**Single-head embroidery machine for wide work**

**Who and why**
- Small embroidery shops and textile schools, ordering from our catalogue.
- They sew banners, curtains and jacket backs. Re-hooping these on a small machine costs time and leaves visible joins.

**What it must do**
- Computer-controlled lockstitch embroidery with 15 needles, each kept threaded.
- Field 1220 x 520 mm in one framing, with cloth and backing up to 2 kg.
- 1,000 stitches a minute with 3 mm stitches.
- Change between any two colours within 4 seconds.
- Lay 4 mm sequins from strip, and cord, without refitting the machine.
- Trim threads by itself.
- Let the bobbin be changed while the cloth stays framed.

**Must fit**
- DBxK5 needles (shank 1.62 mm) and size L bobbins (21 x 9 mm).
- Standard thread cones.
- Single-phase 230 V through an IEC inlet, 500 W.

**Place and size**
- Dry indoor workshop with lint and an uneven floor.
- Floor space up to 2.9 x 1.8 m, height up to 1.7 m.
- Cloth level between 800 and 1,000 mm, for a standing operator.
- Up to 250 kg. The heavy part must roll into place during installation and then stand firm.

**Safety**
- ISO 10821 and IEC 60204-31.
- One stop control takes power from every motion. Nothing restarts until the operator resets it.

**Volume and cost**
- 150 machines a year.
- Works cost below €6,500, for a catalogue price near €13,000.
- Processes and suppliers are open. Tooling must pay back at this volume.

# The design

**Moving a metre of cloth**

The field decides the layout. Either the head moves over still cloth or the cloth moves under a still head. A moving head needs a second carriage below the cloth for the hook, and the two must agree within a tenth of a millimetre over 1,220 mm. I move the cloth.

A border frame hangs on an X carriage, the carriage runs on a beam, and the beam runs in Y. At the rear end of travel the beam's back stands 675 mm behind the needle. A column that started at 685 would leave 10 mm between them and crush a hand. ISO 13854 asks for 100, so the column starts at 775. Moving all of it back would put the bearings of the hook's 15 mm shaft about 850 mm apart. The shaft would then whirl at about 2,500 rpm, and it turns at up to 2,400. Instead the column's back stays at 875 and its depth is 100 mm, not 190, in the same tube as the spine. The shaft keeps 763 mm between bearings and whirls at about 3,100 rpm. The servo fills the column's depth, so the looms pass beside it. At the ends of X travel the frame reaches 1,292 mm to either side, so the table is 2,580 wide, with two wings.

At 1,000 stitches a minute a turn takes 60 ms, and the needle is out of the cloth for more than half of it. Moving 3 mm in 30 ms, half speeding up and half braking, takes 4 x 0.003 / 0.03² = 13.3 m/s². I estimate 8 kg for frame, carriage and cloth, and 11 kg for the beam with its motor.

- X needs 8 x 13.3 = 107 N. A 3 N m stepper on a 20-tooth 5M pulley (15.9 mm pitch radius) gives 189 N at standstill. I count on 120.
- Y needs 19 x 13.3 = 253 N. A 6.5 N m stepper through 20:30 teeth gives 613 N at standstill. I count on 350.

The X margin is thin, so both motors are closed-loop. Rotor inertia and table drag come on top: they have to be worked out before release, and above 13 N X needs a larger motor.

One Y belt on one side would be cheaper. With the frame at the far end it leaves about 149 N m of yaw. On blocks 70 mm apart that is roughly 1,060 N sideways on each block at every stitch. I use two belts, 670 mm apart, driven by one 15 mm cross shaft. The beam's brackets rise through slots beside the decks, so the Y rails and belts stay below, out of most of the lint.

**Holding the needle to the hook**

The hook's point passes 0.1 mm behind the needle. Two things disturb how they meet: the needle drive's inertia, and the needle case, which shifts its 11 kg or so sideways by 210 mm when the colour changes.

That shift twists the arm by 108 N x 0.21 m = 23 N m. A closed 100 x 150 x 5 steel tube, 615 mm long in front of the column, lets the needle move about 0.005 mm sideways at hook height. An open folded channel of the same size would twist some 470 times as much, over 2 mm. So the arm is a closed tube. The needle drive's inertia, about 40 N, bends the column by some 0.007 mm at the needle, where one 190 mm deep would give 0.001. That is along the needle, not across the hook's gap.

Cast iron would also be stiff, but it needs a large pattern and heavy machining. At 150 a year and this cost aim I weld stock tube and plate. Only the seats that matter are cut after welding: head flange, hook base, rail beds and rear bearings.

**Fifteen needles, one drive**

Fifteen needle drives would cost far too much. One driver stays over the hook, and a case with fifteen bars at 15 mm pitch slides past it. The driver's jaw grips the stud of one bar.

The stroke is 48.6 mm. A direct crank would need a 24 mm throw on a rod of about 64 mm, which pushes the driver sideways with up to 40% of the rod force. Instead a 12 mm crank drives the middle of a 46 mm rocker, whose tip doubles the motion. Its 26 mm link is never more than 4 mm out of line, so the side force is about 15%.

About 150 g goes up and down. At 1,000 rpm that asks for a torque peak of ½ x 0.15 x 105² x 0.0243² = 0.49 N m. The 200 W servo gives 0.64 N m, or 1.27 at the main shaft through 20:40 teeth. The rest is for take-up, hook and friction. The same servo turns the hook 1:1, so the hook makes two turns a stitch without gears. A roller tensions each belt.

For the colour change a belt would let the case drift when power is off, and a full-length screw would be long. I use a barrel cam of 15 mm lead that engages a row of fifteen pins. At 52 mm diameter the slope is 15 / (π x 52) = 0.09, so it holds itself once friction exceeds that. The groove has no dwell, so the stepper must hold each position.

The case hangs on a size 12 rail. A lip at its foot runs in a guide that can be set forward or back for the hook gap.

Sequins arrive at needle 1 and cord at needle 15, each on its own lift at that end of the case. Both lifts share the same blocks, sliders and screw motors. Those two needles have feet that are open in front.

**Making 150 a year**

- Stand, body and table frame: sawn tube and laser-cut plate, welded and painted.
- Y brackets, sheet covers, take-up levers and presser feet: laser-cut sheet, bent where needed.
- Head and needle case: investment castings in A356. Their pockets and cross bars would waste most of a billet.
- Hook base, belt clamps and lower guide: milled 6061. Crank and bell crank: milled 42CrMo4.
- Beam and frame rails: 6063 profile, sawn.
- Tension base, lever cover and colour cover: moulded ABS, the only plastic parts moulded for this machine. The driver boxes are printed.
- Motors, rails, belts, pulleys, hook and tensioners: bought.

**Wiring, assembly and service**

Supplies and drives sit in the base, except the small drivers for sequins and cord, which ride on the case. The looms for head and case go through the spine, up the column and along the arm. The case loom then hangs in a loop long enough for the full colour change. The thread tubes have 18 mm to spare at their furthest reach. The stop button drops a contactor that feeds every motor drive, and it stays off until the panel is reset.

The body is bolted to the stand first, then come the Y drive and electrics, the hook base, and the head with its shaft. The needle case is built on the bench. Table, beam and frame follow, then the thread stand. With the feet wound up more than 11 mm the stand rolls on four castors. This has to happen before the table goes on, because the table's props do not shorten that far.

The bobbin is reached through a hatch in the bare table, or from below when cloth is framed.

**Check against the brief**

- Field 1220 x 520: met for plain embroidery, by travel in both axes. At the ends, foot and needle screw pass the cloth clips by an estimated 3 to 4 mm, to be checked on the first frame. For sequins and cord the full field is missed. With the sequin foot down, about 135 mm at the front of the field and 17 mm at its left are lost. The cording device loses about 104 mm at the front and 60 mm at the right. Before release I ask the buyer whether about 1,203 x 385 mm is enough for sequins, and 1,160 x 416 mm for cord; sequins or cord over the whole field would take a larger frame and table, which the model doesn't have. The machine would be about 1.78 m deep, within the 1.8 allowed, but the frame's added weight on the thin X margin has to be worked out.
- 15 needles, DBxK5, size L bobbins, thread cones: met, with 1.7 mm bores for the 1.62 mm shanks, a size L hook and pins at least 66 mm apart for 62 mm cones.
- 1,000 stitches a minute at 3 mm with 2 kg: to be tested. The shaft is rated for 1,200.
- Colour change in 4 s: 14 turns at 5 a second take 2.8 s plus ramps. To be tested.
- Sequins, cord and trimming: fitted, to be tested in sewing.
- Bobbin change under framed cloth: met, from below, through an 85 mm gap between the base and the table frame.
- Floor space: met, 2.58 x 1.64 m of 2.9 x 1.8, including the bend of the mains cord.
- Height: met, 1.50 m of 1.7. Cloth level: met, 900 mm, within 800 to 1,000.
- Lint: open. The base's air slots need a filter, which isn't in the model.
- Mass up to 250 kg: I budget 200, and adding up the pieces gives nearer 220. To be weighed.
- Rolling: planned before the table is fitted, but not shown until castors are chosen for the load. Standing firm: seven levelling feet take up the uneven floor, but the shake at full speed is to be tested.
- 230 V: met, by a C14 inlet and 90 to 240 V supplies. 500 W: to be tested. The supplies and servo add up to 700 W if all run at full rating. Their draw in sewing has to be worked out first, and cut if it passes 500 W.
- Safety standards: to be assessed. Stop and reset are wired as asked. The beam passes 4 mm under the head and can trap a hand there; the guard it needs isn't in the model.
- Cost: not costed. Welded stock tube, one servo for needle, take-up and hook, shared lift parts and only three moulds for plastic serve it. Before release, parts and labour must be priced against €6,500, and tooling against 150 machines a year.

Two more points stay open. The needle bars run directly in the aluminium case, which saves thirty bushes but depends on regular oiling; if tests show wear, it needs them. The guide's 0.08 mm of play becomes about 0.13 mm at the hook, more than the gap itself. The case's weight must keep the lip against one side. Whether it does so at 1,000 stitches a minute has to be worked out, then checked on the first machine; if not, the guide needs a spring against the lip.

design.py (build123d, millimetres) builds the pieces and their assembly, and ends with product, the parts list, where each made piece names the folder of its shop programs. Its other words: bodies: what moves as one, the first standing still; joins: how the copies of a body hold; joints: a tree, each at 0 in the pose drawn; stops: copies that meet at the end of a range; loops: pins that close a linkage; couples: gears, screws, belts and cables; followers: pushed along until they touch; springs: their two ends; cables: drawn only; order: each copy with the way it comes from, and how far; show: about six seconds of the product at work; bends: pressed aside as the other moves; yearly: how many are made in a year; spec: the ratings, loads, sizes and flows of such a product; drives: what moves each axis; tools: tool points with their payload. Part 1 of 7:

FILE: design.py
"""Single-head embroidery machine: 15 needles, field 1220 x 520, sequin feeder and cording device."""

from functools import cache
from math import acos, asin, atan2, cos, degrees, dist, hypot, pi, radians, sin, sqrt, tan

from build123d import *

# Heights count from the table top, X and Y from the needle hole. A pair is a span, from and to.

# ---- Table and stand
TABLE_H, BOARD_T, BAND_T, BOARD_R = 900, 18, 2, 25
TABLE_X, TABLE_Y, WING_X = 536, (-577, 15), (544, 1290)
NOTCH_X, NOTCH_Y, TAIL_X, TAIL_Y = 285, -510, 420, 550
STAND_TUBE, STAND_WALL, STAND_R = 60, 2, 4
LEG_X, LEG_Y, LEG_L, FOOT_PLATE_T = 360, (0, 860), 648, 12
SHELF_Z, SHELF_T, CASTOR_OFFSET, STAND_BOLT_X = -650, 1.5, 85, 290
BEARER, BEARER_WALL, BEARER_X = 30, 2, 285
RUNNER_Y, RUNNER_X, TIE_X = (-460, -130), 1200, 915
TABLE_SCREW_X, WING_SCREW_X = (200, 480), (620, 1100)
PROP_D, PROP_Y, WING_LEG_Y, PROP_FOOT_H = 22, -317, -420, 35
HATCH_X, HATCH_Y, HATCH_LEDGE, HATCH_T = 70, (-110, -30), 7.5, 2  # the way to the bobbin

# ---- Base, column and arm
PAN_T, WALL_T, DECK_T, PAD_T = 4, 4, 1.5, 8
BASE_X, BASE_Y, FLOOR_Z, DECK_Z, DECK_X = 436, (-30, 945), -150, -50, (52, 418)
ARM_W, ARM_WALL, ARM_R, ARM_Z = 100, 5, 6, (112, 262)
HEAD_Y, FLANGE_T, COLUMN_Y = (38, 150), 10, (775, 875)  # the column leaves a hand 100 behind the beam
SPINE_Y, LOWER_ARM_W, LOOM_X, LOOM_Y, LOOM_D = 70, 60, 27, 810, 28
BEARER_POSTS, DECK_POSTS = [(BEARER_X, 60), (BEARER_X, 500)], [(BEARER_X, 925), (105, 660), (105, 925)]
HOOK_SEAT, FACING_STOCK = 1, 2  # milled off the welded body, at the seats of hook base, head and rails
PAN_Z = FLOOR_Z - PAN_T
HOOK_BASE_Z = DECK_Z - HOOK_SEAT
LEG_Z = PAN_Z - LEG_L
BACK_Y = COLUMN_Y[1] + FLANGE_T
BEARER_Z = -BOARD_T - BEARER / 2

# ---- Main drive: HTD 5M belts, 6002 and 608 bearings, a servo with a 60 mm face
MAIN_Z, SERVO_Z, HOOK_Z, SHAFT_D = 200, 52, -24, 15
HOOK_Y, HOOK_TIMING = 0.5, 201  # the angle of the main shaft at which the point of the hook passes the needle
BELT_PITCH, BELT_T, BELT_TOOTH, PITCH_LINE = 5, 1.74, 2.06, 0.57  # HTD 5M: its back, its teeth, and its cords over the tooth roots
PULLEY_HUB, NARROW_BELT, WIDE_BELT = 7, 9, 15
SMALL_TEETH, Y_TEETH, MAIN_TEETH = 20, 30, 40
BEARING_D, BEARING_W, SHOULDER_D, SMALL_BEARING_D, SMALL_BEARING_W = 32, 9, 27, 22, 7
CAP_D, CAP_T, CAP_CIRCLE, SERVO_PLATE_T, SERVO_CIRCLE = 50, 12, 42, 16, 70
PRESS_FIT, PIN_FIT, LEAD_IN, SHAFT_CHAMFER, REAMER_ROOM = 0.01, 0.02, 0.3, 0.5, 0.55
SEAT_D, SMALL_SEAT_D = BEARING_D - PRESS_FIT, SMALL_BEARING_D - PRESS_FIT  # K7
UPPER_PULLEY_Y, HANDWHEEL_Y = 902, (974, 992)
LOWER_PULLEY_Y = UPPER_PULLEY_Y + NARROW_BELT + 3
JOCKEY_AT, JOCKEY_D, JOCKEY_W, JOCKEY_BORE, JOCKEY_POST, JOCKEY_THROW = [(24.3, 125), (18.7, 13)], 24, 15, 12, 20.5, 2  # the rollers that tension the two belts
DIMPLE_D, DIMPLE_PILOT = 3.6, (1.5, 2.4)  # seats of cone-point set screws
COVER_T, COVER_SCREW_Z, ENCODER_EAR = 1.5, (-10, 230), 26
HOOK_BASE_Y, HOOK_POCKET_Y, COUPLING_L = (-22, 130), 30, 34
NEEDLE_PLATE_T, NEEDLE_PLATE_Y, KNIFE_AT, KNIFE_Z = 3, 52, (-17.5, 42), (-5.02, -4.02)
KNIFE_SPRING_Z, KNIFE_SPRING_T, LEAF_PRELOAD = -7.2, 0.3, 0.3
KNIFE_HUB_D, KNIFE_HUB_L, KNIFE_SPIGOT_D, KNIFE_SPIGOT_L, KNIFE_FLATS = 12, 9, 10, 1.6, 7
BASKET_FRONT, BASKET_NOTCH, FINGER_Z, THREAD_GAP = -4.5, (4, 2.5), (-12.5, -10.5), 0.5
PICKER_AT, PICKER_L, PICKER_SWING = (-9, -38), 15, 110

# ---- Frame drives
X_RANGE, Y_RANGE, FRAME_X = (-540, 680), (-43, 477), -70
BEAM_X, BEAM_Y, BEAM_Z, BEAM_FLOOR_Z, SKIRT_Z, BEAM_CAP_T = 719, (112, 198), (3, 66), 8, 29.5, 3
X_RAIL_Y, X_RAIL_X, X_BELT_Y, X_PULLEY_X, BLOCK_OFFSET, RAIL_PITCH = 131.5, 680, 168, 690, 35, 120
CARRIAGE_Z, LINK_BAR_Y, LINK_BAR_X = (24, 28), (81, 106), 450
Y_RAIL_X, Y_RAIL_Y, Y_BED_T, Y_BELT_X, Y_BRACKET_T, Y_WEB_X = 385, (45, 699), 10, 335, 5, 425.5
Y_SHAFT_Y, Y_IDLER_Y, Y_MOTOR_AT, Y_MOTOR_X, Y_BLOCK_H = 770, 10, (866, -102), (230, 238), 48
Y_BEARING_X, Y_IDLER_X, Y_BLOCK_SCREW, Y_IDLER_H = (303.5, 318.5), (305, 320), 24, 40
X_BELT_Z, IDLER_HUB = 25, 5.5
SKIRT_GROOVES, LID_GROOVES, COVER_GROOVE, SKIRT_HOLE_Z, SKIRT_HOLE_PITCH, SKIRT_HOLE_COUNT = (45, 50), (134, 178), (2, 0.7), 37, 50, 23
CLAMP_SIZE, CLAMP_T, CLAMP_CHANNEL, CLAMP_TEETH, BELT_CAP_T = (32, 36), 7, 1.5, 7, 4
WIDE_TRACK, NARROW_TRACK = [PULLEY_HUB + 2 + width / 2 for width in (WIDE_BELT, NARROW_BELT)]
BEAM_MID = sum(BEAM_Y) / 2
Y_RAIL_Z, PAD_Z = FLOOR_Z + Y_BED_T, FLOOR_Z + PAD_T
Y_BLOCK_Z = Y_RAIL_Z + 28  # height of an HGH15 block
PULLEY_R = SMALL_TEETH * BELT_PITCH / pi / 2 - PITCH_LINE
Y_CLAMP_Z = Y_BLOCK_Z + Y_BRACKET_T + CLAMP_T
Y_SHAFT_Z = Y_CLAMP_Z - CLAMP_CHANNEL - PULLEY_R
X_BELT_FACE = X_BELT_Y - PULLEY_R - BELT_T

# ---- Border frame, between the centres of its ribs
FRAME_L, FRAME_W, FRAME_Y = 1272, 558, -217
RIB_W, RIB_NECK, RIB_SHOULDER_Z, RIB_H, RIB_R = 11, 9.8, 8, 17.5, 3
RAIL_BODY, RAIL_H, CLOTH_T, CLIP_T, CLIP_PRELOAD = (12, 46), 12, 0.2, 1.2, 0.3
KEY_SPAN, KEY_Z, KEY_L, CORNER_SCREWS, SCREW_LINE = (19, 42), (3, 8), 95, (37, 80), 32
CLIP_L, CLIP_PITCH, SHORT_CLIP_L, CLIP_MARGIN = 300, 315, 220, 12
CLIP_LIP, CLIP_TAB_L, CLIP_TAB_H = 8.6, 90, 15

# ---- Head: needle drive and take-up drive
HEAD_Z, HEAD_FRONT_TOP, HEAD_WALL, BULKHEAD_Y, FACE_Y = 70, 240, 8, (78, 90), 33
CRANK_THROW, ROCKER_AT, ROCKER_L, ROCKER_TILT, LINK_L, DRIVER_PIN_X = 12, (34, 110), 46, 31, 26, -8
PIN_D, BUSH_D, LINK_T, SIDE_PLAY = 6, 9, 5, 0.3
GUIDE_Y, GUIDE_D, GUIDE_Z, DRIVER_Y, STUD_Z, STUD_T = 28, 8, (84, 188), (36.5, 42), 160, 8
BELL_AT, ROLLER_D, ROLLER_Z, CAM_D, CAM_TILT, CAM_LEAD_ANGLE = (108, 245), 13, 220, 46, 12, 60
ROLLER_W, ROLLER_PLAY, ROLLER_BEARING, ROLLER_WASHER, ROLLER_STAND = 6, 0.15, (4, 9, 4), 1.5, 9  # a 684 bearing
NOSE_Y, NOSE_D, NOSE_X, NOSE_LEAD, ROCKER_BUSH_L, CRANK_BOSS = 46, 7, (-5, 11.5), 1, 16, 3.5
JUMP_AT, JUMP_SWING, WIPER_AT, WIPER_SLOPE, WIPER_Z, WIPER_GAP = (58.5, 170), 30, (58.5, 123), 40, 28, 15
RUNNING_FIT, BELL_WAY, LAMP_AT, LAMP_LEAD = 0.04, (-6, 12), (26, 47), (15, 126)
DOWEL_D, DOWEL_SEAT, DOWEL_FLOAT = 4, 7, 0.6
LINK_Y = DRIVER_Y[1] + SIDE_PLAY
ROCKER_Y = (LINK_Y + LINK_T + SIDE_PLAY, LINK_Y + LINK_T + SIDE_PLAY + 6)
ROD_Y = ROCKER_Y[1] + SIDE_PLAY
CRANK_Y = ROD_Y + LINK_T + SIDE_PLAY
ROCKER_MID, ROCKER_TIP = [(ROCKER_AT[0] - r * cos(radians(ROCKER_TILT)), ROCKER_AT[1] + r * sin(radians(ROCKER_TILT))) for r in (ROCKER_L / 2, ROCKER_L)]
CRANK_ANGLE = atan2(MAIN_Z - ROCKER_MID[1], -ROCKER_MID[0])
CRANK_PIN = (CRANK_THROW * cos(CRANK_ANGLE), MAIN_Z + CRANK_THROW * sin(CRANK_ANGLE))
ROD_L = dist(CRANK_PIN, ROCKER_MID)
DRIVER_PIN = (DRIVER_PIN_X, ROCKER_TIP[1] + sqrt(LINK_L**2 - (DRIVER_PIN_X - ROCKER_TIP[0]) ** 2))
CAM_Y = BELL_AT[0] - (ROLLER_Z - MAIN_Z) * tan(radians(CAM_TILT)) * cos(radians(CAM_LEAD_ANGLE))
CAM_START = BULKHEAD_Y[0] + BEARING_W
CAM_L = CAM_Y - (ROLLER_D + ROLLER_PLAY) / 2 / cos(radians(CAM_TILT)) - CAM_START

# ---- Needle case
NEEDLES, NEEDLE_PITCH = 15, 15
CASE_X, CASE_WALL, CASE_FRONT, CASE_Z = (-20, 230), 8, -25, (75, 305)
LOWER_GUIDE_Z, UPPER_GUIDE_Z, CASE_BACK, CASE_RAIL_Y, CASE_RAIL_Z = (75, 85), (166, 177), 9, 20, 212
CASE_RAIL_X, CASE_BLOCK_X, FACE_PLATE_Z, THREAD_GUIDE_Z = (-112, 278), 28, (90, 168), (78, 172, 190, 294)
BAR_D, BAR_Z, CLAMP_H, NEEDLE_TIP_Z, STROKE = 7, (60, 252), 8, 31, 48.6
CLAMP_X, CLAMP_Y, THREAD_EYE = (-5.7, 8.3), (-8, 6), (6.5, 0)
FOOT_Z, FOOT_T, FOOT_DROP, SPRING_D, CUSHION_T, FELT_T = 22, 1, 20, 9.2, 2, 2
FOOT_X, FOOT_LEGS_Y, FOOT_LEG_W, FOOT_HOLE = (-6, 5.5), (-8, 7.5), 3.2, 3
GUIDE_LIP_Y, GUIDE_LIP_Z, GUIDE_PLAY, HOLDER_AT, HOLDER_REACH, HOLDER_PAD_T = (17, 21), 68, 0.08, 21, 7, 2.5
LEVER_RAIL_Y, LEVER_RAIL_T, LEVER_RAIL_GAP, OIL_WINDOW_Z = (52.5, 68), 6, (-4.5, 10), 108
LEVER_AT, LEVER_T, LEVER_OFFSET, LEVER_EYE = (28, 265), 2.5, 7.5, (-72, 4)
LEVER_GROUP, LEVER_COLLAR_D, LEVER_SPACER_L = 3, 16, NEEDLE_PITCH - LEVER_T - 0.2  # levers between two set collars
TOP_BAR_Y, COLOUR_AT, COLOUR_CAM_D, COLOUR_CAM_X, GROOVE_W, GROOVE_H = (40, 62), (97, 297), 52, (-20, 14), 5.1, 4
COLOUR_EAR_X, COLOUR_MOTOR_X, COLOUR_COVER_X, COLOUR_COVER_TOP = -22, 30, (-60, 84), 328
TENSION_X, TENSION_FOOT_Y, TENSION_LEAN, TENSION_L, TENSION_T = (-30, 240), -15, 21, 203, 4
WHEEL_ROWS, TENSION_ROWS, LAMP_ROW, EYELET_ROW, NIPPLE_ROW, STUD_BOSS = (28, 63), (119, 153), 92, 178, 199, 8.5
LUG_ROWS = (45, 82, 136)
NEEDLE_X = [k * NEEDLE_PITCH for k in range(NEEDLES)]
CASE_MID = sum(CASE_X) / 2
CASE_WALL_X = (CASE_X[0] + CASE_WALL / 2, CASE_X[1] - CASE_WALL / 2)
LEVER_X = [x + LEVER_OFFSET for x in NEEDLE_X]
EYE_Z, LOWER_EYE_Z = LOWER_GUIDE_Z[1] + CUSHION_T + FOOT_DROP, BAR_Z[0] + CLAMP_H + CUSHION_T
COLOUR_FOOT_Z = ARM_Z[1] + LEVER_RAIL_T

# ---- Thread stand and panel
TRAY_T, POST_Y, POST_TOP, RACK_Z, RACK_X, RACK_PITCH, RACK_Y, TUBE_H = 4, (310, 450), 408, 572, 230, 29, (310, 380, 450), 8
TUBE_SPARE, TUBE_LEAD, TUBE_BOW = 18, 45, 13  # each thread tube reaches its nipple at both ends of the colour change, so the right-hand ones hang lower
CONES = [(-149, 322), (-70, 322), (70, 322), (149, 322), (-178, 390), (-90, 385), (0, 372), (90, 385), (178, 390),
         (-212, 462), (-125, 462), (-45, 462), (45, 462), (125, 462), (212, 462)]
PANEL_AT, PANEL_SIZE = (285, 215, 310), (160, 35, 220)
TRAY_Z = ARM_Z[1] + TRAY_T
RACK_HOLES = [(k - NEEDLES // 2) * RACK_PITCH for k in range(NEEDLES)]

# ---- Attachments
SIDE_PLATE_T, LIFT_L, LIFT_BLOCK, LIFT_BLOCK_T, SLIDER_SPAN, LIFT_ROD, ROD_SEAT = 5, 150, 22, 12, (-45, -19), (4, 17), 9
SEQUIN_AT, SEQUIN_SLOPE, SEQUIN_DROP, FEED_AT, FEED_FOOT_Z = (-47, -202, 313), 60, 93, (-163, 152), 84
REEL_AT, REEL_D, REEL_W, REEL_SPOKES = (-325, 433), 152, 12, 6
SEQUIN_D, CUT_DROP, PAWL_SLOPE, PAWL_TIP, PAWL_L = 4, 1.8, 42, (43, -50), 25
FEED_NOSE, FEED_NOSE_X = -SEQUIN_D / 2 - SEQUIN_DROP * cos(radians(SEQUIN_SLOPE)), SEQUIN_D / 2 + 1.3
CORD_AT, CORD_DROP, CORD_MOTOR_AT, CORD_REACH, CORD_PARK, CORD_SWING = (257, -48, 285), 47, (268, -95, 75), 107.5, 114, 11
SPOOL_AT, SPOOL_X, SPOOL_POST_X, SPOOL_POST_T, DISC_D, DISC_T = (-6, 530), (305, 390), 270, 6, 105, 2
BOX_SPAN, BOX_W, BOX_H = (-185, -50), 44, 20

DRAFT, SHUT_OFF, CAST_R = 1, 3, 1  # of the moulded covers and their windows; inside corners of the castings
EDGE_BREAK = 0.3  # on the cut edges that a hand meets, where a piece is too large to tumble

# ---- Standard parts
PITCH = {2: 0.4, 2.5: 0.45, 3: 0.5, 4: 0.7, 5: 0.8, 6: 1, 8: 1.25, 12: 1.75, 16: 1.5}  # M16: the cable glands
CLEARANCE = {3: 3.4, 4: 4.5, 5: 5.5, 6: 6.6, 8: 9}
SUNK_HEAD = {3: 6.72, 4: 8.96, 5: 11.2}  # ISO 10642
STEPPER, STEPPER_L, STEPPER_HOLES, STEPPER_PILOT = 42, 40, 31, 22  # NEMA 17, in the version with plain through holes
NEMA8_HOLES, NEMA8_L, NEMA23_HOLES, NEMA34_HOLES, MGN12_PITCH = 16, 30, 47.14, 69.6, 25


# ---- Patterns and places
def square(du, dv, centre=(0, 0)):
    return [(centre[0] + i * du / 2, centre[1] + j * dv / 2) for i in (-1, 1) for j in (-1, 1)]


def circle(d, count, centre=(0, 0), start=90):
    return [(centre[0] + d / 2 * cos(radians(start + 360 * k / count)), centre[1] + d / 2 * sin(radians(start + 360 * k / count))) for k in range(count)]


def both(centres):
    """The centres and their mirror images."""
    return [(side * u, v) for side in (-1, 1) for u, v in centres]


def about(middle, size):
    return (middle - size / 2, middle + size / 2)


def stepper_bolts(centre, rising=True):
    """Two opposite corners of a NEMA 17 face."""
    corners = square(STEPPER_HOLES, STEPPER_HOLES, centre)
    return corners[::3] if rising else corners[1:3]


def point(axis, level, u, v):
    return {"X": Vector(level, u, v), "Y": Vector(u, level, v), "Z": Vector(u, v, level)}[axis]


def facing(way, origin, turn=0):
    """A place whose own z points along way, such as "-Y"."""
    normal = point(way[1], int(way[0] + "1"), 0, 0)
    return Location(Plane(origin, x_dir=(0, 1, 0) if way[1] == "X" else (1, 0, 0), z_dir=normal)) * Rot(Z=turn)


HOME = Pos(Z=TABLE_H)


def at(x=0, y=0, z=0, way="+Z", turn=0):
    return HOME * facing(way, (x, y, z), turn)


def on(way, level, centres, frame=HOME, turn=0):
    """Places on a face, with their z along way."""
    return [frame * facing(way, point(way[1], level, *centre), turn) for centre in centres]


def between(a, b, y):
    """The place of a link whose x runs from a to b, and whose z runs forward from y."""
    return at(a[0], y, a[1], "-Y", degrees(atan2(b[1] - a[1], b[0] - a[0])))


def sequin(s, w):
    """Y and Z of the point s up the sequin lift and w ahead of it."""
    slope = radians(SEQUIN_SLOPE)
    return (SEQUIN_AT[1] - s * cos(slope) - w * sin(slope), SEQUIN_AT[2] + s * sin(slope) - w * cos(slope))


def wiper(t, w=0):
    """Y and Z of the point t up the wiper's track and w above it."""
    slope = radians(WIPER_SLOPE)
    return (t * cos(slope) - w * sin(slope), WIPER_Z + t * sin(slope) + w * cos(slope))


SIDES = [HOME, HOME * Rot(Z=180)]
LIFTS = [at(*SEQUIN_AT) * Rot(X=90 - SEQUIN_SLOPE), at(*CORD_AT, turn=180)]
TENSION_FACE = at(0, TENSION_FOOT_Y, CASE_Z[1]) * Rot(X=90 - TENSION_LEAN)
FRAME = at(FRAME_X, FRAME_Y)
FRAME_CORNERS = [FRAME * Pos(i * FRAME_L / 2, j * FRAME_W / 2) * Rot(Z=turn) for i, j, turn in ((1, 1, 0), (1, -1, -90), (-1, 1, 90), (-1, -1, 180))]
Y_SIDES = [at(0, BEAM_MID), at(0, BEAM_MID, turn=180)]
CAMS = [at(0, CAM_START, MAIN_Z, "+Y", 90 - CAM_LEAD_ANGLE), at(0, 2 * CAM_Y - CAM_START, MAIN_Z, "-Y", 90 + CAM_LEAD_ANGLE)]
Y_PULLEYS = [at(side * Y_BEARING_X[1], Y_SHAFT_Y, Y_SHAFT_Z, way, turn) for side, way, turn in ((1, "+X", 90), (-1, "-X", -90))]
Y_REDUCER = [at(Y_MOTOR_X[1] + 28, *centre, "-X", -90) for centre in (Y_MOTOR_AT, (Y_SHAFT_Y, Y_SHAFT_Z))]
X_PULLEY = at(-X_PULLEY_X, X_BELT_Y, X_BELT_Z - WIDE_TRACK)
COLUMN_PULLEYS = [at(0, y, z, "+Y") for y, z in ((UPPER_PULLEY_Y, SERVO_Z), (UPPER_PULLEY_Y, MAIN_Z), (LOWER_PULLEY_Y, HOOK_Z))]
JOCKEYS = [at(x, y, z, "+Y") for (x, z), y in zip(JOCKEY_AT, (BACK_Y, BACK_Y + SERVO_PLATE_T))]
JOCKEY_SCREWS = [(x, z - JOCKEY_THROW) for x, z in JOCKEY_AT]
BELT_CAPS = [side * Pos(Y_BELT_X, 0, Y_CLAMP_Z) for side in Y_SIDES]
BELT_CLAMPS = [cap * Rot(Y=180) for cap in BELT_CAPS] + [at(FRAME_X, X_BELT_FACE, X_BELT_Z, "+Y", -90)]

STAND_BOLTS = both([(STAND_BOLT_X, y) for y in LEG_Y])
LEGS = both([(LEG_X, y) for y in LEG_Y])
TABLE_SCREWS = both([(x, y) for x in TABLE_SCREW_X for y in RUNNER_Y])
WING_SCREWS = [(x, y) for x in WING_SCREW_X for y in RUNNER_Y]
PROPS = [(0, PROP_Y), *both([(TIE_X, WING_LEG_Y)])]
CAP_SCREWS = circle(CAP_CIRCLE, 3, (0, MAIN_Z)) + circle(CAP_CIRCLE, 3, (0, HOOK_Z))
SERVO_SCREWS, SERVO_PLATE_SCREWS = circle(SERVO_CIRCLE, 4, (0, SERVO_Z), 45), square(78, 74, (0, SERVO_Z))
COVER_SCREWS = [(BACK_Y - FLANGE_T / 2, z) for z in COVER_SCREW_Z]
HEAD_SCREWS, FACE_SCREWS = both([(34, 128), (34, 222)]), both([(46, 100), (46, 233)])
HOOK_BASE_SCREWS, NEEDLE_PLATE_SCREWS = both([(21, 86), (21, 112)]), both([(25.5, -12), (25.5, 20)])
KNIFE_BOLTS, FINGER_SCREWS = square(STEPPER_HOLES, STEPPER_HOLES, KNIFE_AT)[2:], [(25.5, -3), (25.5, 9)]
PICKER_BOLTS, HEAD_DOWELS, BEARING_KEEPERS = square(NEMA8_HOLES, NEMA8_HOLES, PICKER_AT)[::3], both([(46, MAIN_Z)]), circle(BEARING_D + 7, 3, (0, MAIN_Z), -90)
KNIFE_SPRING_SCREWS = [(-25.5, -3.5), (-25.5, 9.5)]
Y_RAIL_SCREWS = [(0, sum(Y_RAIL_Y) / 2 + (k - 2.5) * RAIL_PITCH) for k in range(6)]
Y_BUFFERS, Y_SENSOR = [(0, Y_RAIL_Y[0] - 9), (0, Y_RAIL_Y[1] + 9)], (-412, 70)
Y_BLOCK_HOLES = [hole for side in (-1, 1) for hole in square(26, 26, (Y_RAIL_X, side * BLOCK_OFFSET))]
Y_PADS, PAD_HOLES = both([(sum(Y_BEARING_X) / 2, Y_SHAFT_Y), (sum(Y_IDLER_X) / 2, Y_IDLER_Y)]), [(0, side * Y_BLOCK_SCREW) for side in (-1, 1)]
Y_BEARING_SCREWS, Y_IDLER_SCREWS = [[(x, y + dy) for x, y in Y_PADS[k::2] for _, dy in PAD_HOLES] for k in (0, 1)]
CLAMP_HOLES, BEAM_SCREWS = square(24, 24), [(447, 10), (465, -10)]
X_RAIL_SCREWS = [((k - 5.5) * RAIL_PITCH, X_RAIL_Y) for k in range(12)]
X_BLOCK_HOLES = [hole for side in (-1, 1) for hole in square(25, 25, (FRAME_X + side * BLOCK_OFFSET, X_RAIL_Y))]
X_MOTOR_SCREWS, X_BUFFERS, X_SENSOR = square(NEMA23_HOLES, NEMA23_HOLES, (-X_PULLEY_X, X_BELT_Y)), both([(X_RAIL_X + 9, X_RAIL_Y)]), (-610, X_BELT_Y - 0.5)
BEAM_COVER_SCREWS, BEAM_CAP_SCREWS = [(x, 189) for x in (-660, -330, 0, 330, 660)], [(193, 20), (193, 50)]
X_CLAMP_SCREWS, X_CLAMP_HOLES = [(FRAME_X, 136), (FRAME_X, 143)], [(FRAME_X + y, X_BELT_Z + x) for x, y in CLAMP_HOLES]
LINK_SCREW_X, CARRIAGE_SCREW_X = (-420, -150, 150, 420), (-45, 45)
LINK_Y_MID = FRAME_Y + FRAME_W / 2 + SCREW_LINE
KEY_HOLES = [hole for s in CORNER_SCREWS for hole in ((RAIL_BODY[1] - s, SCREW_LINE), (SCREW_LINE, RAIL_BODY[1] - s))]
CASE_BLOCK_HOLES = [hole for side in (-1, 1) for hole in square(15, 20, (side * CASE_BLOCK_X, CASE_RAIL_Z))]
CASE_RAIL_SCREWS = [(LEVER_X[2] + 3 * k * MGN12_PITCH, CASE_RAIL_Z) for k in range(3)]  # every third hole of the rail lies between two needle bars
STRIP_SCREWS = [(NEEDLE_X[k] + LEVER_OFFSET, sum(LOWER_GUIDE_Z) / 2) for k in (0, 6, 13)]
SLOT_PLATE_SCREWS = [(NEEDLE_X[k] + LEVER_OFFSET, 172) for k in (2, 11)]
RACK_PIN_SCREWS = [(NEEDLE_X[k] + LEVER_OFFSET, COLOUR_AT[1]) for k in (1, 7, 12)]
LOWER_GUIDE_SCREWS, LEVER_RAIL_SCREWS = [(-20, 27.5), (15, 27.5)], both([(30, sum(BULKHEAD_Y) / 2)])
LAMP_SCREWS = [(LAMP_AT[0] + side * 9, LAMP_AT[1]) for side in (-1, 1)]
FACE_PLATE_SCREWS = [(x, z) for x in CASE_WALL_X for z in (FACE_PLATE_Z[0] + 10, FACE_PLATE_Z[1] - 10)]
THREAD_GUIDE_SCREWS = [(x, z + 4) for x in CASE_WALL_X for z in THREAD_GUIDE_Z]
LEVER_COVER_SCREWS = [(x, z) for x in CASE_WALL_X for z in (214, 282)]
TENSION_SCREWS, SIDE_PLATE_SCREWS = [(2, 297), (30, 297)], [(-2, 148), (-2, 196)]
TENSIONERS, WHEELS = [[(x, rows[k % 2]) for k, x in enumerate(NEEDLE_X)] for rows in (TENSION_ROWS, WHEEL_ROWS)]
BOARD_SCREWS = [(x, LAMP_ROW + y) for x in (-12, CASE_MID + LEVER_OFFSET, 222) for y in (-13, 13)]
COLOUR_SCREWS, COLOUR_COVER_SCREWS = both([(33, 126)]), both([(28, 168)])
GUARD_SCREWS, HEAD_LID_SCREWS = [(46, 84), (56, 89)], both([(46, 70)])
RACK_SCREWS = both([(13, y) for y in RACK_Y])
PANEL_ARM_SCREWS = square(24, 36, (PANEL_AT[1] + 40, 230))
PANEL_SCREWS = square(60, 36, (PANEL_AT[0], 230))
LIFT_SCREWS = [[(y, z) for y in (-8.5, 8.5)] for z in (-LIFT_BLOCK_T / 2, -LIFT_L + LIFT_BLOCK_T / 2)]
SLIDER_SCREWS = [(y, sum(SLIDER_SPAN) / 2) for y in (-10, 10)]
FEED_FOOT_SCREWS, CUTTER_SCREWS, BRAKE_SCREWS = [(-150, 92), (-125, 92)], [(-10, -105), (-10, -95)], [(-13, -188), (-6, -188)]
FEED_STOP, CORD_STOP = (-178.4, 136.7), (CORD_MOTOR_AT[0] + 3.4, CORD_MOTOR_AT[1] + 14.6)
CORD_EYE = (CORD_MOTOR_AT[0] + CORD_REACH * cos(radians(CORD_PARK)), CORD_MOTOR_AT[1] + CORD_REACH * sin(radians(CORD_PARK)))
CORD_FOOT_SCREWS, SPOOL_POST_SCREWS = [(-103, 69), (-87, 69)], [(SPOOL_AT[0], 240), (SPOOL_AT[0], 262)]
BOX_LID_SCREWS = [(0, BOX_SPAN[0] + 6), (0, BOX_SPAN[1] - 6)]
# Supplies, drives and controller in the base: centre, then width, length and height
UNITS = {"36 V": ((-170, 170), (115, 215, 50)), "24 V": ((-170, 420), (97, 160, 30)), "servo": ((-185, 640), (130, 150, 50)),
         "X": ((170, 490), (76, 118, 34)), "Y": ((170, 650), (76, 118, 34)), "controller": ((170, 230), (160, 220, 40)), "contactor": ((-240, 865), (45, 70, 60))}
UNIT_SCREWS = [(x, y + side * (size[1] / 2 + 7)) for (x, y), size in UNITS.values() for side in (-1, 1)]
INLET_AT, EARTH_AT, X_GLAND_AT = (-150, -100), (-190, 915), (260, 490)
CASE_LOOM_AT, PANEL_LOOM_AT, HEAD_LEAD, COLOUR_LEAD, ENCODER_LEAD = (185, 240), (PANEL_AT[1] + 35, 175), (128, 180), (22, 141), (-34, 150)
SPINE_LOOMS, X_SENSOR_LEAD, THREAD_PLUG, SPRING_PLUG_X = [(LOOM_Y, -100), (300, -100)], (X_SENSOR[0] - 25, X_SENSOR[1]), (10, LAMP_ROW - 11), 45
PAN_CLIP, BEAM_CLIP, CASE_CLIP, CLIP_EYE = (-250, 380), (-545, 176), (-15, 234), (12, 6)  # screws of the cable clips, and the eye beside each


# ---- Sketches
def outline(*corners):
    """A polygon; a third number rounds that corner."""
    with BuildSketch(mode=Mode.PRIVATE) as sketch:
        turning = sum(a[0] * b[1] - b[0] * a[1] for a, b in zip(corners, corners[1:] + corners[:1]))
        Polygon(*[corner[:2] for corner in corners[:: 1 if turning > 0 else -1]], align=None)
        for u, v, *radius in corners:
            if radius and radius[0]:
                fillet(sketch.vertices().sort_by_distance((u, v, 0))[0], radius[0])
    return sketch.sketch


def rect(u, v, r=0):
    return outline((u[0], v[0], r), (u[1], v[0], r), (u[1], v[1], r), (u[0], v[1], r))


def disc(d, *centres):
    with BuildSketch(mode=Mode.PRIVATE) as sketch:
        with Locations(*(centres or [(0, 0)])):
            Circle(d / 2)
    return sketch.sketch


def lever(a, ra, b, rb):
    """Two circles and their tangents."""
    way, spread = atan2(b[1] - a[1], b[0] - a[0]), acos((ra - rb) / dist(a, b))
    ends = ((a, ra, 1), (b, rb, 1), (b, rb, -1), (a, ra, -1))
    with BuildSketch(mode=Mode.PRIVATE) as sketch:
        add(outline(*[(c[0] + r * cos(way + side * spread), c[1] + r * sin(way + side * spread)) for c, r, side in ends]))
        add([disc(2 * ra, a), disc(2 * rb, b)])
    return sketch.sketch


def less(whole, *holes):
    with BuildSketch(mode=Mode.PRIVATE) as sketch:
        add(whole)
        add(list(holes), mode=Mode.SUBTRACT)
    return sketch.sketch


def box_tube(u, v, wall, r):
    return less(rect(u, v, r), rect((u[0] + wall, u[1] - wall), (v[0] + wall, v[1] - wall), r - wall))


# ---- Features. A sketch across X lies in Y and Z, across Y in X and Z, across Z in X and Y.
def pad(axis, span, *sketches, mode=Mode.ADD):
    plane = {"X": Plane.YZ, "Y": Plane.XZ, "Z": Plane.XY}[axis]
    faces = [Pos(point(axis, min(span), 0, 0)) * (plane * face) for sketch in sketches for face in sketch.faces()]
    extrude(faces, amount=abs(span[1] - span[0]), dir=point(axis, 1, 0, 0), mode=mode)


def pocket(axis, span, *sketches):
    pad(axis, span, *sketches, mode=Mode.SUBTRACT)


def cast_pocket(axis, span, sketch):
    """A pocket whose floor, at span[1], has a rounded edge."""
    with BuildPart(mode=Mode.PRIVATE) as room:
        pad(axis, span, sketch)
        fillet(room.faces().sort_by(Axis((0, 0, 0), point(axis, span[1] - span[0], 0, 0)))[-1].edges(), CAST_R)
    add(room.part, mode=Mode.SUBTRACT)


def drafted(axis, span, *sketches, angle=DRAFT, mode=Mode.ADD):
    """A pad that narrows from span[0] to span[1]; with a negative angle it widens."""
    plane, way = {"X": Plane.YZ, "Y": Plane.XZ, "Z": Plane.XY}[axis], point(axis, 1 if span[1] > span[0] else -1, 0, 0)
    faces = [Pos(point(axis, span[0], 0, 0)) * (plane * face) for sketch in sketches for face in sketch.faces()]
    extrude([face if face.normal_at().dot(way) > 0 else -face for face in faces], amount=abs(span[1] - span[0]), taper=angle, mode=mode)


def turned(*profile):
    """A solid of revolution about Z, through diameters and heights."""
    revolve(Plane.XZ * outline(*[(d / 2, z, *r) for d, z, *r in [(0, profile[0][1]), *profile, (0, profile[-1][1])]]), Axis.Z)


def strip(path, t, r):
    """A band of thickness t along the centre line path, with inside radius r; a third number gives that corner another."""
    ways = [(Vector(*b[:2]) - Vector(*a[:2])).normalized() for a, b in zip(path, path[1:])]
    sides = {1: [], -1: []}
    for (u, v, *own), before, after in zip(path, ways[:1] + ways, ways + ways[-1:]):
        mitre = Vector(-before.Y - after.Y, before.X + after.X) * (t / 2 / (1 + before.dot(after)))
        turn, inside = round(before.cross(after).Z, 6), own[0] if own else r
        for side, points in sides.items():
            points.append((u + side * mitre.X, v + side * mitre.Y, 0 if not turn else inside if turn * side > 0 else inside + t))
    return outline(*sides[1], *sides[-1][::-1])


def folded(axis, span, path, t, r):
    """Sheet of thickness t, bent with inside radius r along the centre line path."""
    pad(axis, span, strip(path, t, r))


def broken(t):
    """Breaks the cut edges on both sides of a sheet of thickness t."""
    normals = {}
    for face in faces():
        for edge in face.edges():
            normals.setdefault(edge, []).append(face.normal_at(edge @ 0.5))
    chamfer([edge for edge, (one, other) in normals.items() if abs(one.dot(other)) < 0.5 and abs(edge.length - t) > 0.001], EDGE_BREAK)


def deburred(axis):
    """Breaks the edges at both sawn ends of a bar or tube."""
    ends = faces().sort_by(getattr(Axis, axis))
    chamfer([*ends[0].edges(), *ends[-1].edges()], EDGE_BREAK)


def holes(kind, axis, d, span, centres, sink=0, blind=False):
    """Holes that enter at span[0]. A blind thread or reamed seat stands on a deeper pilot hole; sink is a countersink's diameter."""
    depth, way = abs(span[1] - span[0]), ("+" if span[1] > span[0] else "-") + axis
    pilot_d, pilot_l = (round(d - PITCH[d], 1), 2 * PITCH[d]) if kind == "tap" else (round(d - 0.2, 1), REAMER_ROOM)
    with Locations(*[facing(way, point(axis, span[0], *centre)) for centre in centres]):
        base = (Align.CENTER, Align.CENTER, Align.MIN)
        Cylinder(d / 2, depth, align=base, mode=Mode.SUBTRACT)
        if blind:
            Cylinder(pilot_d / 2, depth + pilot_l, align=base, mode=Mode.SUBTRACT)
        if sink:
            Cone(sink / 2, d / 2, (sink - d) / 2, align=base, mode=Mode.SUBTRACT)


def drill(axis, d, span, centres):
    holes("drill", axis, d, span, centres)


def clear(axis, thread, span, centres, sunk=False):
    holes("drill", axis, CLEARANCE[thread], span, centres, sink=SUNK_HEAD[thread] if sunk else 0)


def tap(axis, thread, span, centres, blind=False):
    holes("tap", axis, thread, span, centres, blind=blind)


def ream(axis, d, span, centres, blind=False):
    holes("ream", axis, d, span, centres, sink=d + 2 * LEAD_IN if d >= 5 else 0, blind=blind)


def pin_seat(axis, d, span, centres, blind=False):
    """Reamed under size, for a pin that is pressed in."""
    ream(axis, round(d - PIN_FIT, 2), span, centres, blind)


def seat(axis, d, span, centres):
    """A bored seat or counterbore with a flat floor."""
    holes("bore", axis, d, span, centres)


def dimples(places):
    """Cones for the points of set screws; the z of each place points out of the shaft."""
    (pilot_d, pilot_l), top = DIMPLE_PILOT, (Align.CENTER, Align.CENTER, Align.MAX)
    with Locations(*places):
        Cylinder(pilot_d / 2, pilot_l, align=top, mode=Mode.SUBTRACT)
        Cone(pilot_d / 2, DIMPLE_D / 2, (DIMPLE_D - pilot_d) / 2, align=top, mode=Mode.SUBTRACT)


def shaft(axis, d, span):
    pad(axis, span, disc(d))
    chamfer(edges().filter_by(GeomType.CIRCLE), SHAFT_CHAMFER)


CENTRE = [(0, 0)]


# ================================================================ Stand and table
def stand_section():
    return box_tube(about(0, STAND_TUBE), about(0, STAND_TUBE), STAND_WALL, STAND_R)


def bearer_section():
    return box_tube(about(0, BEARER), about(0, BEARER), BEARER_WALL, 3)


def make_stand_leg():
    with BuildPart() as part:
        pad("Z", (0, LEG_L), stand_section())
        deburred("Z")
        drill("X", 6, (STAND_TUBE / 2, STAND_TUBE / 2 - STAND_WALL), [(0, LEG_L - STAND_TUBE / 2)])  # vent
    return part.part


def make_stand_cross_rail():
    with BuildPart() as part:
        pad("X", about(0, 2 * LEG_X - STAND_TUBE), stand_section())
        deburred("X")
        clear("Z", 8, (STAND_TUBE / 2, STAND_TUBE / 2 - STAND_WALL), both([(STAND_BOLT_X, 0)]))
        drill("Z", 20, (-STAND_TUBE / 2, STAND_WALL - STAND_TUBE / 2), both([(STAND_BOLT_X, 0)]))  # way of the nut
    return part.part


def make_stand_side_rail():
    with BuildPart() as part:
        pad("Y", about(0, LEG_Y[1] - LEG_Y[0] - STAND_TUBE), stand_section())
        deburred("Y")
        drill("Z", 6, (-STAND_TUBE / 2, STAND_WALL - STAND_TUBE / 2), CENTRE)  # vent
    return part.part


def make_foot_plate():
    with BuildPart() as part:
        pad("Z", (-FOOT_PLATE_T, 0), rect(about(0, STAND_TUBE), (-STAND_TUBE / 2, CASTOR_OFFSET + 25), STAND_R))
        tap("Z", 12, (-FOOT_PLATE_T, 0), [(0, 0), (0, CASTOR_OFFSET)])
    return part.part


def make_shelf():
    x = LEG_X - STAND_TUBE / 2 - 6
    with BuildPart() as part:
        folded("Y", (LEG_Y[0] - 20, LEG_Y[1] + 20), [(-x, 18), (-x, SHELF_T / 2), (x, SHELF_T / 2), (x, 18)], SHELF_T, SHELF_T)
        broken(SHELF_T)
        clear("Z", 8, (SHELF_T, 0), STAND_BOLTS)
    return part.part


def make_table_runner():
    screws = both([(x, 0) for x in TABLE_SCREW_X + WING_SCREW_X])
    with BuildPart() as part:
        pad("X", about(0, 2 * RUNNER_X), bearer_section())
        deburred("X")
        clear("Z", 4, (BEARER / 2, BEARER / 2 - BEARER_WALL), screws)
        holes("drill", "Z", 10, (-BEARER / 2, BEARER_WALL - BEARER / 2), screws, sink=10 + 2 * EDGE_BREAK)
    return part.part


def make_table_tie():
    legs = [(0, PROP_Y), (0, WING_LEG_Y)]
    with BuildPart() as part:
        pad("Y", (RUNNER_Y[0] + BEARER / 2, RUNNER_Y[1] - BEARER / 2), bearer_section())
        deburred("Y")
        drill("Z", 15, (BEARER / 2, BEARER / 2 - BEARER_WALL), legs)
        clear("Z", 8, (-BEARER / 2, BEARER_WALL - BEARER / 2), legs)
    return part.part


def make_table_bearer():
    posts = [(0, y) for _, y in BEARER_POSTS]
    with BuildPart() as part:
        pad("Y", (RUNNER_Y[1] + BEARER / 2, TAIL_Y - 20), bearer_section())
        deburred("Y")
        drill("Z", 12, (BEARER / 2, BEARER / 2 - BEARER_WALL), posts)
        clear("Z", 6, (-BEARER / 2, BEARER_WALL - BEARER / 2), posts)
    return part.part


def make_table_prop():
    length = TABLE_H - BOARD_T - BEARER - PROP_FOOT_H
    with BuildPart() as part:
        pad("Z", (-length, 0), disc(PROP_D))
        tap("Z", 8, (0, -18), CENTRE, blind=True)
        tap("Z", 8, (-length, 24 - length), CENTRE, blind=True)
    return part.part


def table_outline(inset):
    """The middle board, with the slot for the lower arm and the hatch in front of it."""
    r, slot = BOARD_R - inset, LOWER_ARM_W / 2 + 1
    half = [(NOTCH_X + inset, NOTCH_Y + inset, 10 + inset), (NOTCH_X + inset, TABLE_Y[0] + inset, r), (TABLE_X - inset, TABLE_Y[0] + inset, r),
            (TABLE_X - inset, TABLE_Y[1], 5), (TAIL_X, TABLE_Y[1], 10), (TAIL_X, TAIL_Y, 3), (slot, TAIL_Y, 3), (slot, HATCH_Y[1], 3), (HATCH_X, HATCH_Y[1], 7), (HATCH_X, HATCH_Y[0], 7)]
    return outline(*half, *[(-x, y, r) for x, y, r in half[::-1]])


def wing_outline(inset):
    return rect((WING_X[0] + inset, WING_X[1] - inset), (TABLE_Y[0] + inset, TABLE_Y[1] - inset), BOARD_R - inset)


def hatch_outline(inset):
    ledge = HATCH_LEDGE - inset
    return rect(about(0, 2 * (HATCH_X + ledge)), (HATCH_Y[0] - ledge, HATCH_Y[1] + ledge), 8 - inset)


def make_table_top():
    with BuildPart() as part:
        pad("Z", (-BOARD_T, 0), table_outline(BAND_T))
        pocket("Z", (-HATCH_T - 0.2, 0), hatch_outline(0))
        drill("Z", 3, (-BOARD_T, -3), TABLE_SCREWS)
    return part.part


def make_bobbin_cover():
    """It lifts out of the bare table; under a framed cloth the hand reaches the bobbin from below, through the room beneath it."""
    with BuildPart() as part:
        pad("Z", (0, HATCH_T), hatch_outline(0.4))
        drill("Z", 18, (HATCH_T, 0), [(0, HATCH_Y[0] + 16)])
    return part.part


def make_table_wing():
    """One board serves both sides: its pilot holes are those of the left and of the right place."""
    with BuildPart() as part:
        pad("Z", (-BOARD_T, 0), wing_outline(BAND_T))
        drill("Z", 3, (-BOARD_T, -3), WING_SCREWS + [(sum(WING_X) - x, y) for x, y in WING_SCREWS])
    return part.part


# ================================================================ Base, column and arm
def make_base_pan():
    x, z = BASE_X - PAN_T / 2, FLOOR_Z - PAN_T / 2
    through = (FLOOR_Z, PAN_Z)
    with BuildPart() as part:
        folded("Y", BASE_Y, [(-x, DECK_Z - 2), (-x, z), (x, z), (x, DECK_Z - 2)], PAN_T, PAN_T)
        broken(PAN_T)
        clear("Z", 8, through, STAND_BOLTS)
        tap("Z", 5, through, [EARTH_AT, Y_SENSOR])
        tap("Z", 4, through, [*UNIT_SCREWS, PAN_CLIP])
        tap("Z", 16, through[::-1], [X_GLAND_AT])  # cable of the X motor
        drill("X", 17, (BASE_X, BASE_X - PAN_T), [(Y_SHAFT_Y, Y_SHAFT_Z)])  # way in of the cross shaft
    return part.part


def end_wall_outline():
    x = BASE_X - PAN_T
    return outline((-x, FLOOR_Z, PAN_T + 1), (x, FLOOR_Z, PAN_T + 1), (x, DECK_Z, 2), (-x, DECK_Z, 2))


def make_base_front():
    with BuildPart() as part:
        pad("Y", (0, WALL_T), end_wall_outline())
        pocket("Y", (0, WALL_T), *[lever((x, -122), 3, (x, -78), 3) for x, _ in both([(100 + 16 * k, 0) for k in range(9)])])  # air inlet
        broken(WALL_T)
    return part.part


def make_base_back():
    with BuildPart() as part:
        pad("Y", (0, WALL_T), end_wall_outline())
        pocket("Y", (0, WALL_T), *[lever((100 + 16 * k, -122), 3, (100 + 16 * k, -78), 3) for k in range(9)])  # air outlet
        broken(WALL_T)
        pocket("Y", (0, WALL_T), rect(about(INLET_AT[0], 48), about(INLET_AT[1], 28), 2))  # IEC 60320 C14 inlet
        tap("Y", 3, (WALL_T, 0), [(INLET_AT[0], INLET_AT[1] + side * 20) for side in (-1, 1)])
    return part.part


def make_spine():
    top = (DECK_Z, DECK_Z - ARM_WALL)
    with BuildPart() as part:
        pad("Y", (SPINE_Y, BACK_Y), box_tube(about(0, ARM_W), (FLOOR_Z, DECK_Z), ARM_WALL, ARM_R))
        drill("X", 20, (ARM_W / 2, -ARM_W / 2), [(Y_SHAFT_Y, Y_SHAFT_Z)])
        drill("X", LOOM_D, (ARM_W / 2, -ARM_W / 2), SPINE_LOOMS)
        drill("Z", LOOM_D, top, both([(LOOM_X, LOOM_Y)]))
        pocket("Z", (HOOK_BASE_Z, DECK_Z), rect(about(0, ARM_W), (SPINE_Y, HOOK_BASE_Y[1] + 1)))
        tap("Z", 5, (HOOK_BASE_Z, top[1]), HOOK_BASE_SCREWS)
    return part.part


def make_lower_arm():
    with BuildPart() as part:
        pad("Y", (HOOK_BASE_Y[1] + 1, COLUMN_Y[0]), box_tube(about(0, LOWER_ARM_W), (DECK_Z, 0), 2, 3))
        deburred("Y")
        drill("Z", 8, (0, -2), [(0, HOOK_BASE_Y[1] + COUPLING_L - 8)])  # way to the coupling's set screw
    return part.part


def make_column():
    with BuildPart() as part:
        pad("Z", (DECK_Z, ARM_Z[0]), box_tube(about(0, ARM_W), COLUMN_Y, ARM_WALL, ARM_R))
        deburred("Z")
        drill("Y", 20, (COLUMN_Y[0], COLUMN_Y[0] + ARM_WALL), [(0, HOOK_Z)])
        drill("Y", 20, (COLUMN_Y[1], COLUMN_Y[1] - ARM_WALL), [(0, HOOK_Z)])
        seat("Y", 82, (COLUMN_Y[1], COLUMN_Y[1] - ARM_WALL), [(0, SERVO_Z)])
    return part.part


def make_arm():
    top = (ARM_Z[1], ARM_Z[1] - ARM_WALL)
    right = (ARM_W / 2, ARM_W / 2 - ARM_WALL)
    with BuildPart() as part:
        pad("Y", (HEAD_Y[1] + FLANGE_T, COLUMN_Y[1]), box_tube(about(0, ARM_W), ARM_Z, ARM_WALL, ARM_R))
        deburred("Y")
        drill("Z", LOOM_D, (ARM_Z[0], ARM_Z[0] + ARM_WALL), both([(LOOM_X, LOOM_Y)]))
        tap("Z", 6, top, [(0, y) for y in POST_Y])
        tap("Z", 4, top, COLOUR_COVER_SCREWS)
        tap("X", 5, right, PANEL_ARM_SCREWS)
        tap("X", 16, right, [PANEL_LOOM_AT])
        tap("X", 16, (-ARM_W / 2, ARM_WALL - ARM_W / 2), [CASE_LOOM_AT])
    return part.part


def make_arm_flange():
    with BuildPart() as part:
        pad("Y", (HEAD_Y[1], HEAD_Y[1] + FLANGE_T), less(rect(about(0, ARM_W), ARM_Z, ARM_R), rect(about(0, 46), (140, 250), 8), rect(about(0, 76), (145, 185), 8)))
        tap("Y", 6, (HEAD_Y[1], HEAD_Y[1] + FLANGE_T), HEAD_SCREWS)
        pin_seat("Y", DOWEL_D, (HEAD_Y[1], HEAD_Y[1] + DOWEL_SEAT), HEAD_DOWELS, blind=True)
    return part.part


def make_back_plate():
    through = (BACK_Y, COLUMN_Y[1])
    with BuildPart() as part:
        pad("Y", through, rect(about(0, ARM_W), (DECK_Z, ARM_Z[1]), 2))
        broken(FLANGE_T)
        pocket("Y", through, disc(82, (0, SERVO_Z)))
        drill("Y", SHOULDER_D, through, [(0, MAIN_Z), (0, HOOK_Z)])
        drill("Y", 12, through, [ENCODER_LEAD])
        tap("Y", 4, through, CAP_SCREWS)
        tap("Y", 5, through, SERVO_PLATE_SCREWS + JOCKEY_SCREWS[:1])
        for side in (-1, 1):
            tap("X", 4, (side * ARM_W / 2, side * (ARM_W / 2 - 9)), COVER_SCREWS, blind=True)
    return part.part


def make_rail_bed():
    with BuildPart() as part:
        pad("Y", (Y_RAIL_Y[0] - 20, Y_RAIL_Y[1] + 20), rect(about(0, 25), (0, Y_BED_T)))
        tap("Z", 4, (Y_BED_T, 0), Y_RAIL_SCREWS)
        tap("Z", 5, (Y_BED_T, 0), Y_BUFFERS)
    return part.part


def make_block_pad():
    with BuildPart() as part:
        pad("Y", about(0, 66), rect(about(0, 20), (0, PAD_T)))
        tap("Z", 6, (PAD_T, 0), PAD_HOLES)
    return part.part


def make_deck_post():
    with BuildPart() as part:
        pad("Z", (FLOOR_Z, DECK_Z), disc(20))
        tap("Z", 6, (DECK_Z, DECK_Z - 13), CENTRE, blind=True)
    return part.part


def make_y_motor_plate():
    with BuildPart() as part:
        pad("X", Y_MOTOR_X, less(rect(about(Y_MOTOR_AT[0], 100), (FLOOR_Z, DECK_Z - 4), 2), disc(76, Y_MOTOR_AT)))
        drill("X", 9, Y_MOTOR_X, square(NEMA34_HOLES, NEMA34_HOLES, Y_MOTOR_AT))  # NEMA 34, with room to tension the belt
    return part.part


def make_deck():
    """Turned over, it serves the other side. It draws out backward under the table bearer."""
    with BuildPart() as part:
        pad("Z", about(0, DECK_T), less(rect(DECK_X, BASE_Y, 3), lever((BEARER_X, BASE_Y[0] - 10), 6.5, BEARER_POSTS[-1], 6.5)))
        broken(DECK_T)
        clear("Z", 6, about(0, DECK_T), DECK_POSTS)
    return part.part

def make_belt_cover():
    x, y = (ARM_W + COVER_T) / 2, BASE_Y[1] - COVER_T / 2
    back = (BASE_Y[1], BASE_Y[1] - COVER_T)
    with BuildPart() as part:
        folded("Z", (DECK_Z, ARM_Z[1]), [(-x, COLUMN_Y[1] - 3), (-x, y), (x, y), (x, COLUMN_Y[1] - 3)], COVER_T, COVER_T)
        broken(COVER_T)
        clear("X", 4, about(0, 2 * x + COVER_T), COVER_SCREWS)
        drill("Y", 20, back, [(0, MAIN_Z)])
        drill("Y", 10, back, [ENCODER_LEAD])
        drill("Y", 4.2, back, both([(ENCODER_EAR, MAIN_Z)]))  # clinch nuts M3
    return part.part


def make_belt_cover_lid():
    with BuildPart() as part:
        pad("Z", (0, COVER_T), rect(about(0, ARM_W), (BACK_Y + 0.5, BASE_Y[1] - COVER_T), 2))
    return part.part


def make_belt_cover_floor():
    with BuildPart() as part:
        add(make_belt_cover_lid())
        pocket("Z", (0, COVER_T), rect(about(0, 16), (BACK_Y - 5, BACK_Y + CAP_T + 1), 1))
    return part.part


# ================================================================ Main drive and hook
def screw_seats(shaft_z, d, seats):
    """The places of these set screws on a shaft along Y, in its own frame."""
    return [at(z=shaft_z).inverse() * radial(hub, d / 2, z, way) for hub, z, way in seats]


def make_main_shaft():
    """Its dimples and its pin hole time the crank and the cams to the pulley."""
    with BuildPart() as part:
        shaft("Y", SHAFT_D, (CRANK_Y + 1, HANDWHEEL_Y[1]))
        dimples(screw_seats(MAIN_Z, SHAFT_D, [CRANK_SEAT, *CAM_SEATS]))
        drill("X", 3, about(0, SHAFT_D)[::-1], [(UPPER_PULLEY_Y + PULLEY_HUB / 2, 0)])
    return part.part


def make_lower_shaft():
    with BuildPart() as part:
        shaft("Y", SHAFT_D, (HOOK_BASE_Y[1] + COUPLING_L / 2 + 1, LOWER_PULLEY_Y + PULLEY_HUB + NARROW_BELT + 4))
        dimples(screw_seats(HOOK_Z, SHAFT_D, COUPLING_SEATS[1:]))
        drill("X", 3, about(0, SHAFT_D)[::-1], [(LOWER_PULLEY_Y + PULLEY_HUB / 2, 0)])
    return part.part


def make_hook_spindle():
    with BuildPart() as part:
        shaft("Y", 8, (HOOK_POCKET_Y - 11, HOOK_BASE_Y[1] + COUPLING_L / 2 - 2))
        dimples(screw_seats(HOOK_Z, 8, COUPLING_SEATS[:1]))
    return part.part


def make_coupling():
    with BuildPart() as part:
        turned((12, 0), (12, 1.5), (25, 1.5), (26, 2), (26, COUPLING_L - 0.5), (25, COUPLING_L))
        seat("Z", SHAFT_D, (COUPLING_L, COUPLING_L / 2), CENTRE)
        ream("Z", 8, (COUPLING_L / 2, 0), CENTRE)
        tap("Y", 4, (-13, 0), [(0, 8), (0, COUPLING_L - 8)])
    return part.part


def make_bearing_cap():
    with BuildPart() as part:
        turned((CAP_D - 1, 0), (CAP_D, 0.5), (CAP_D, CAP_T - 0.5), (CAP_D - 1, CAP_T))
        holes("bore", "Z", SEAT_D, (0, BEARING_W), CENTRE, sink=BEARING_D + 1)  # 6002
        seat("Z", SHOULDER_D, (BEARING_W, CAP_T), CENTRE)
        clear("Z", 4, (CAP_T, 0), circle(CAP_CIRCLE, 3, start=-90))
    return part.part
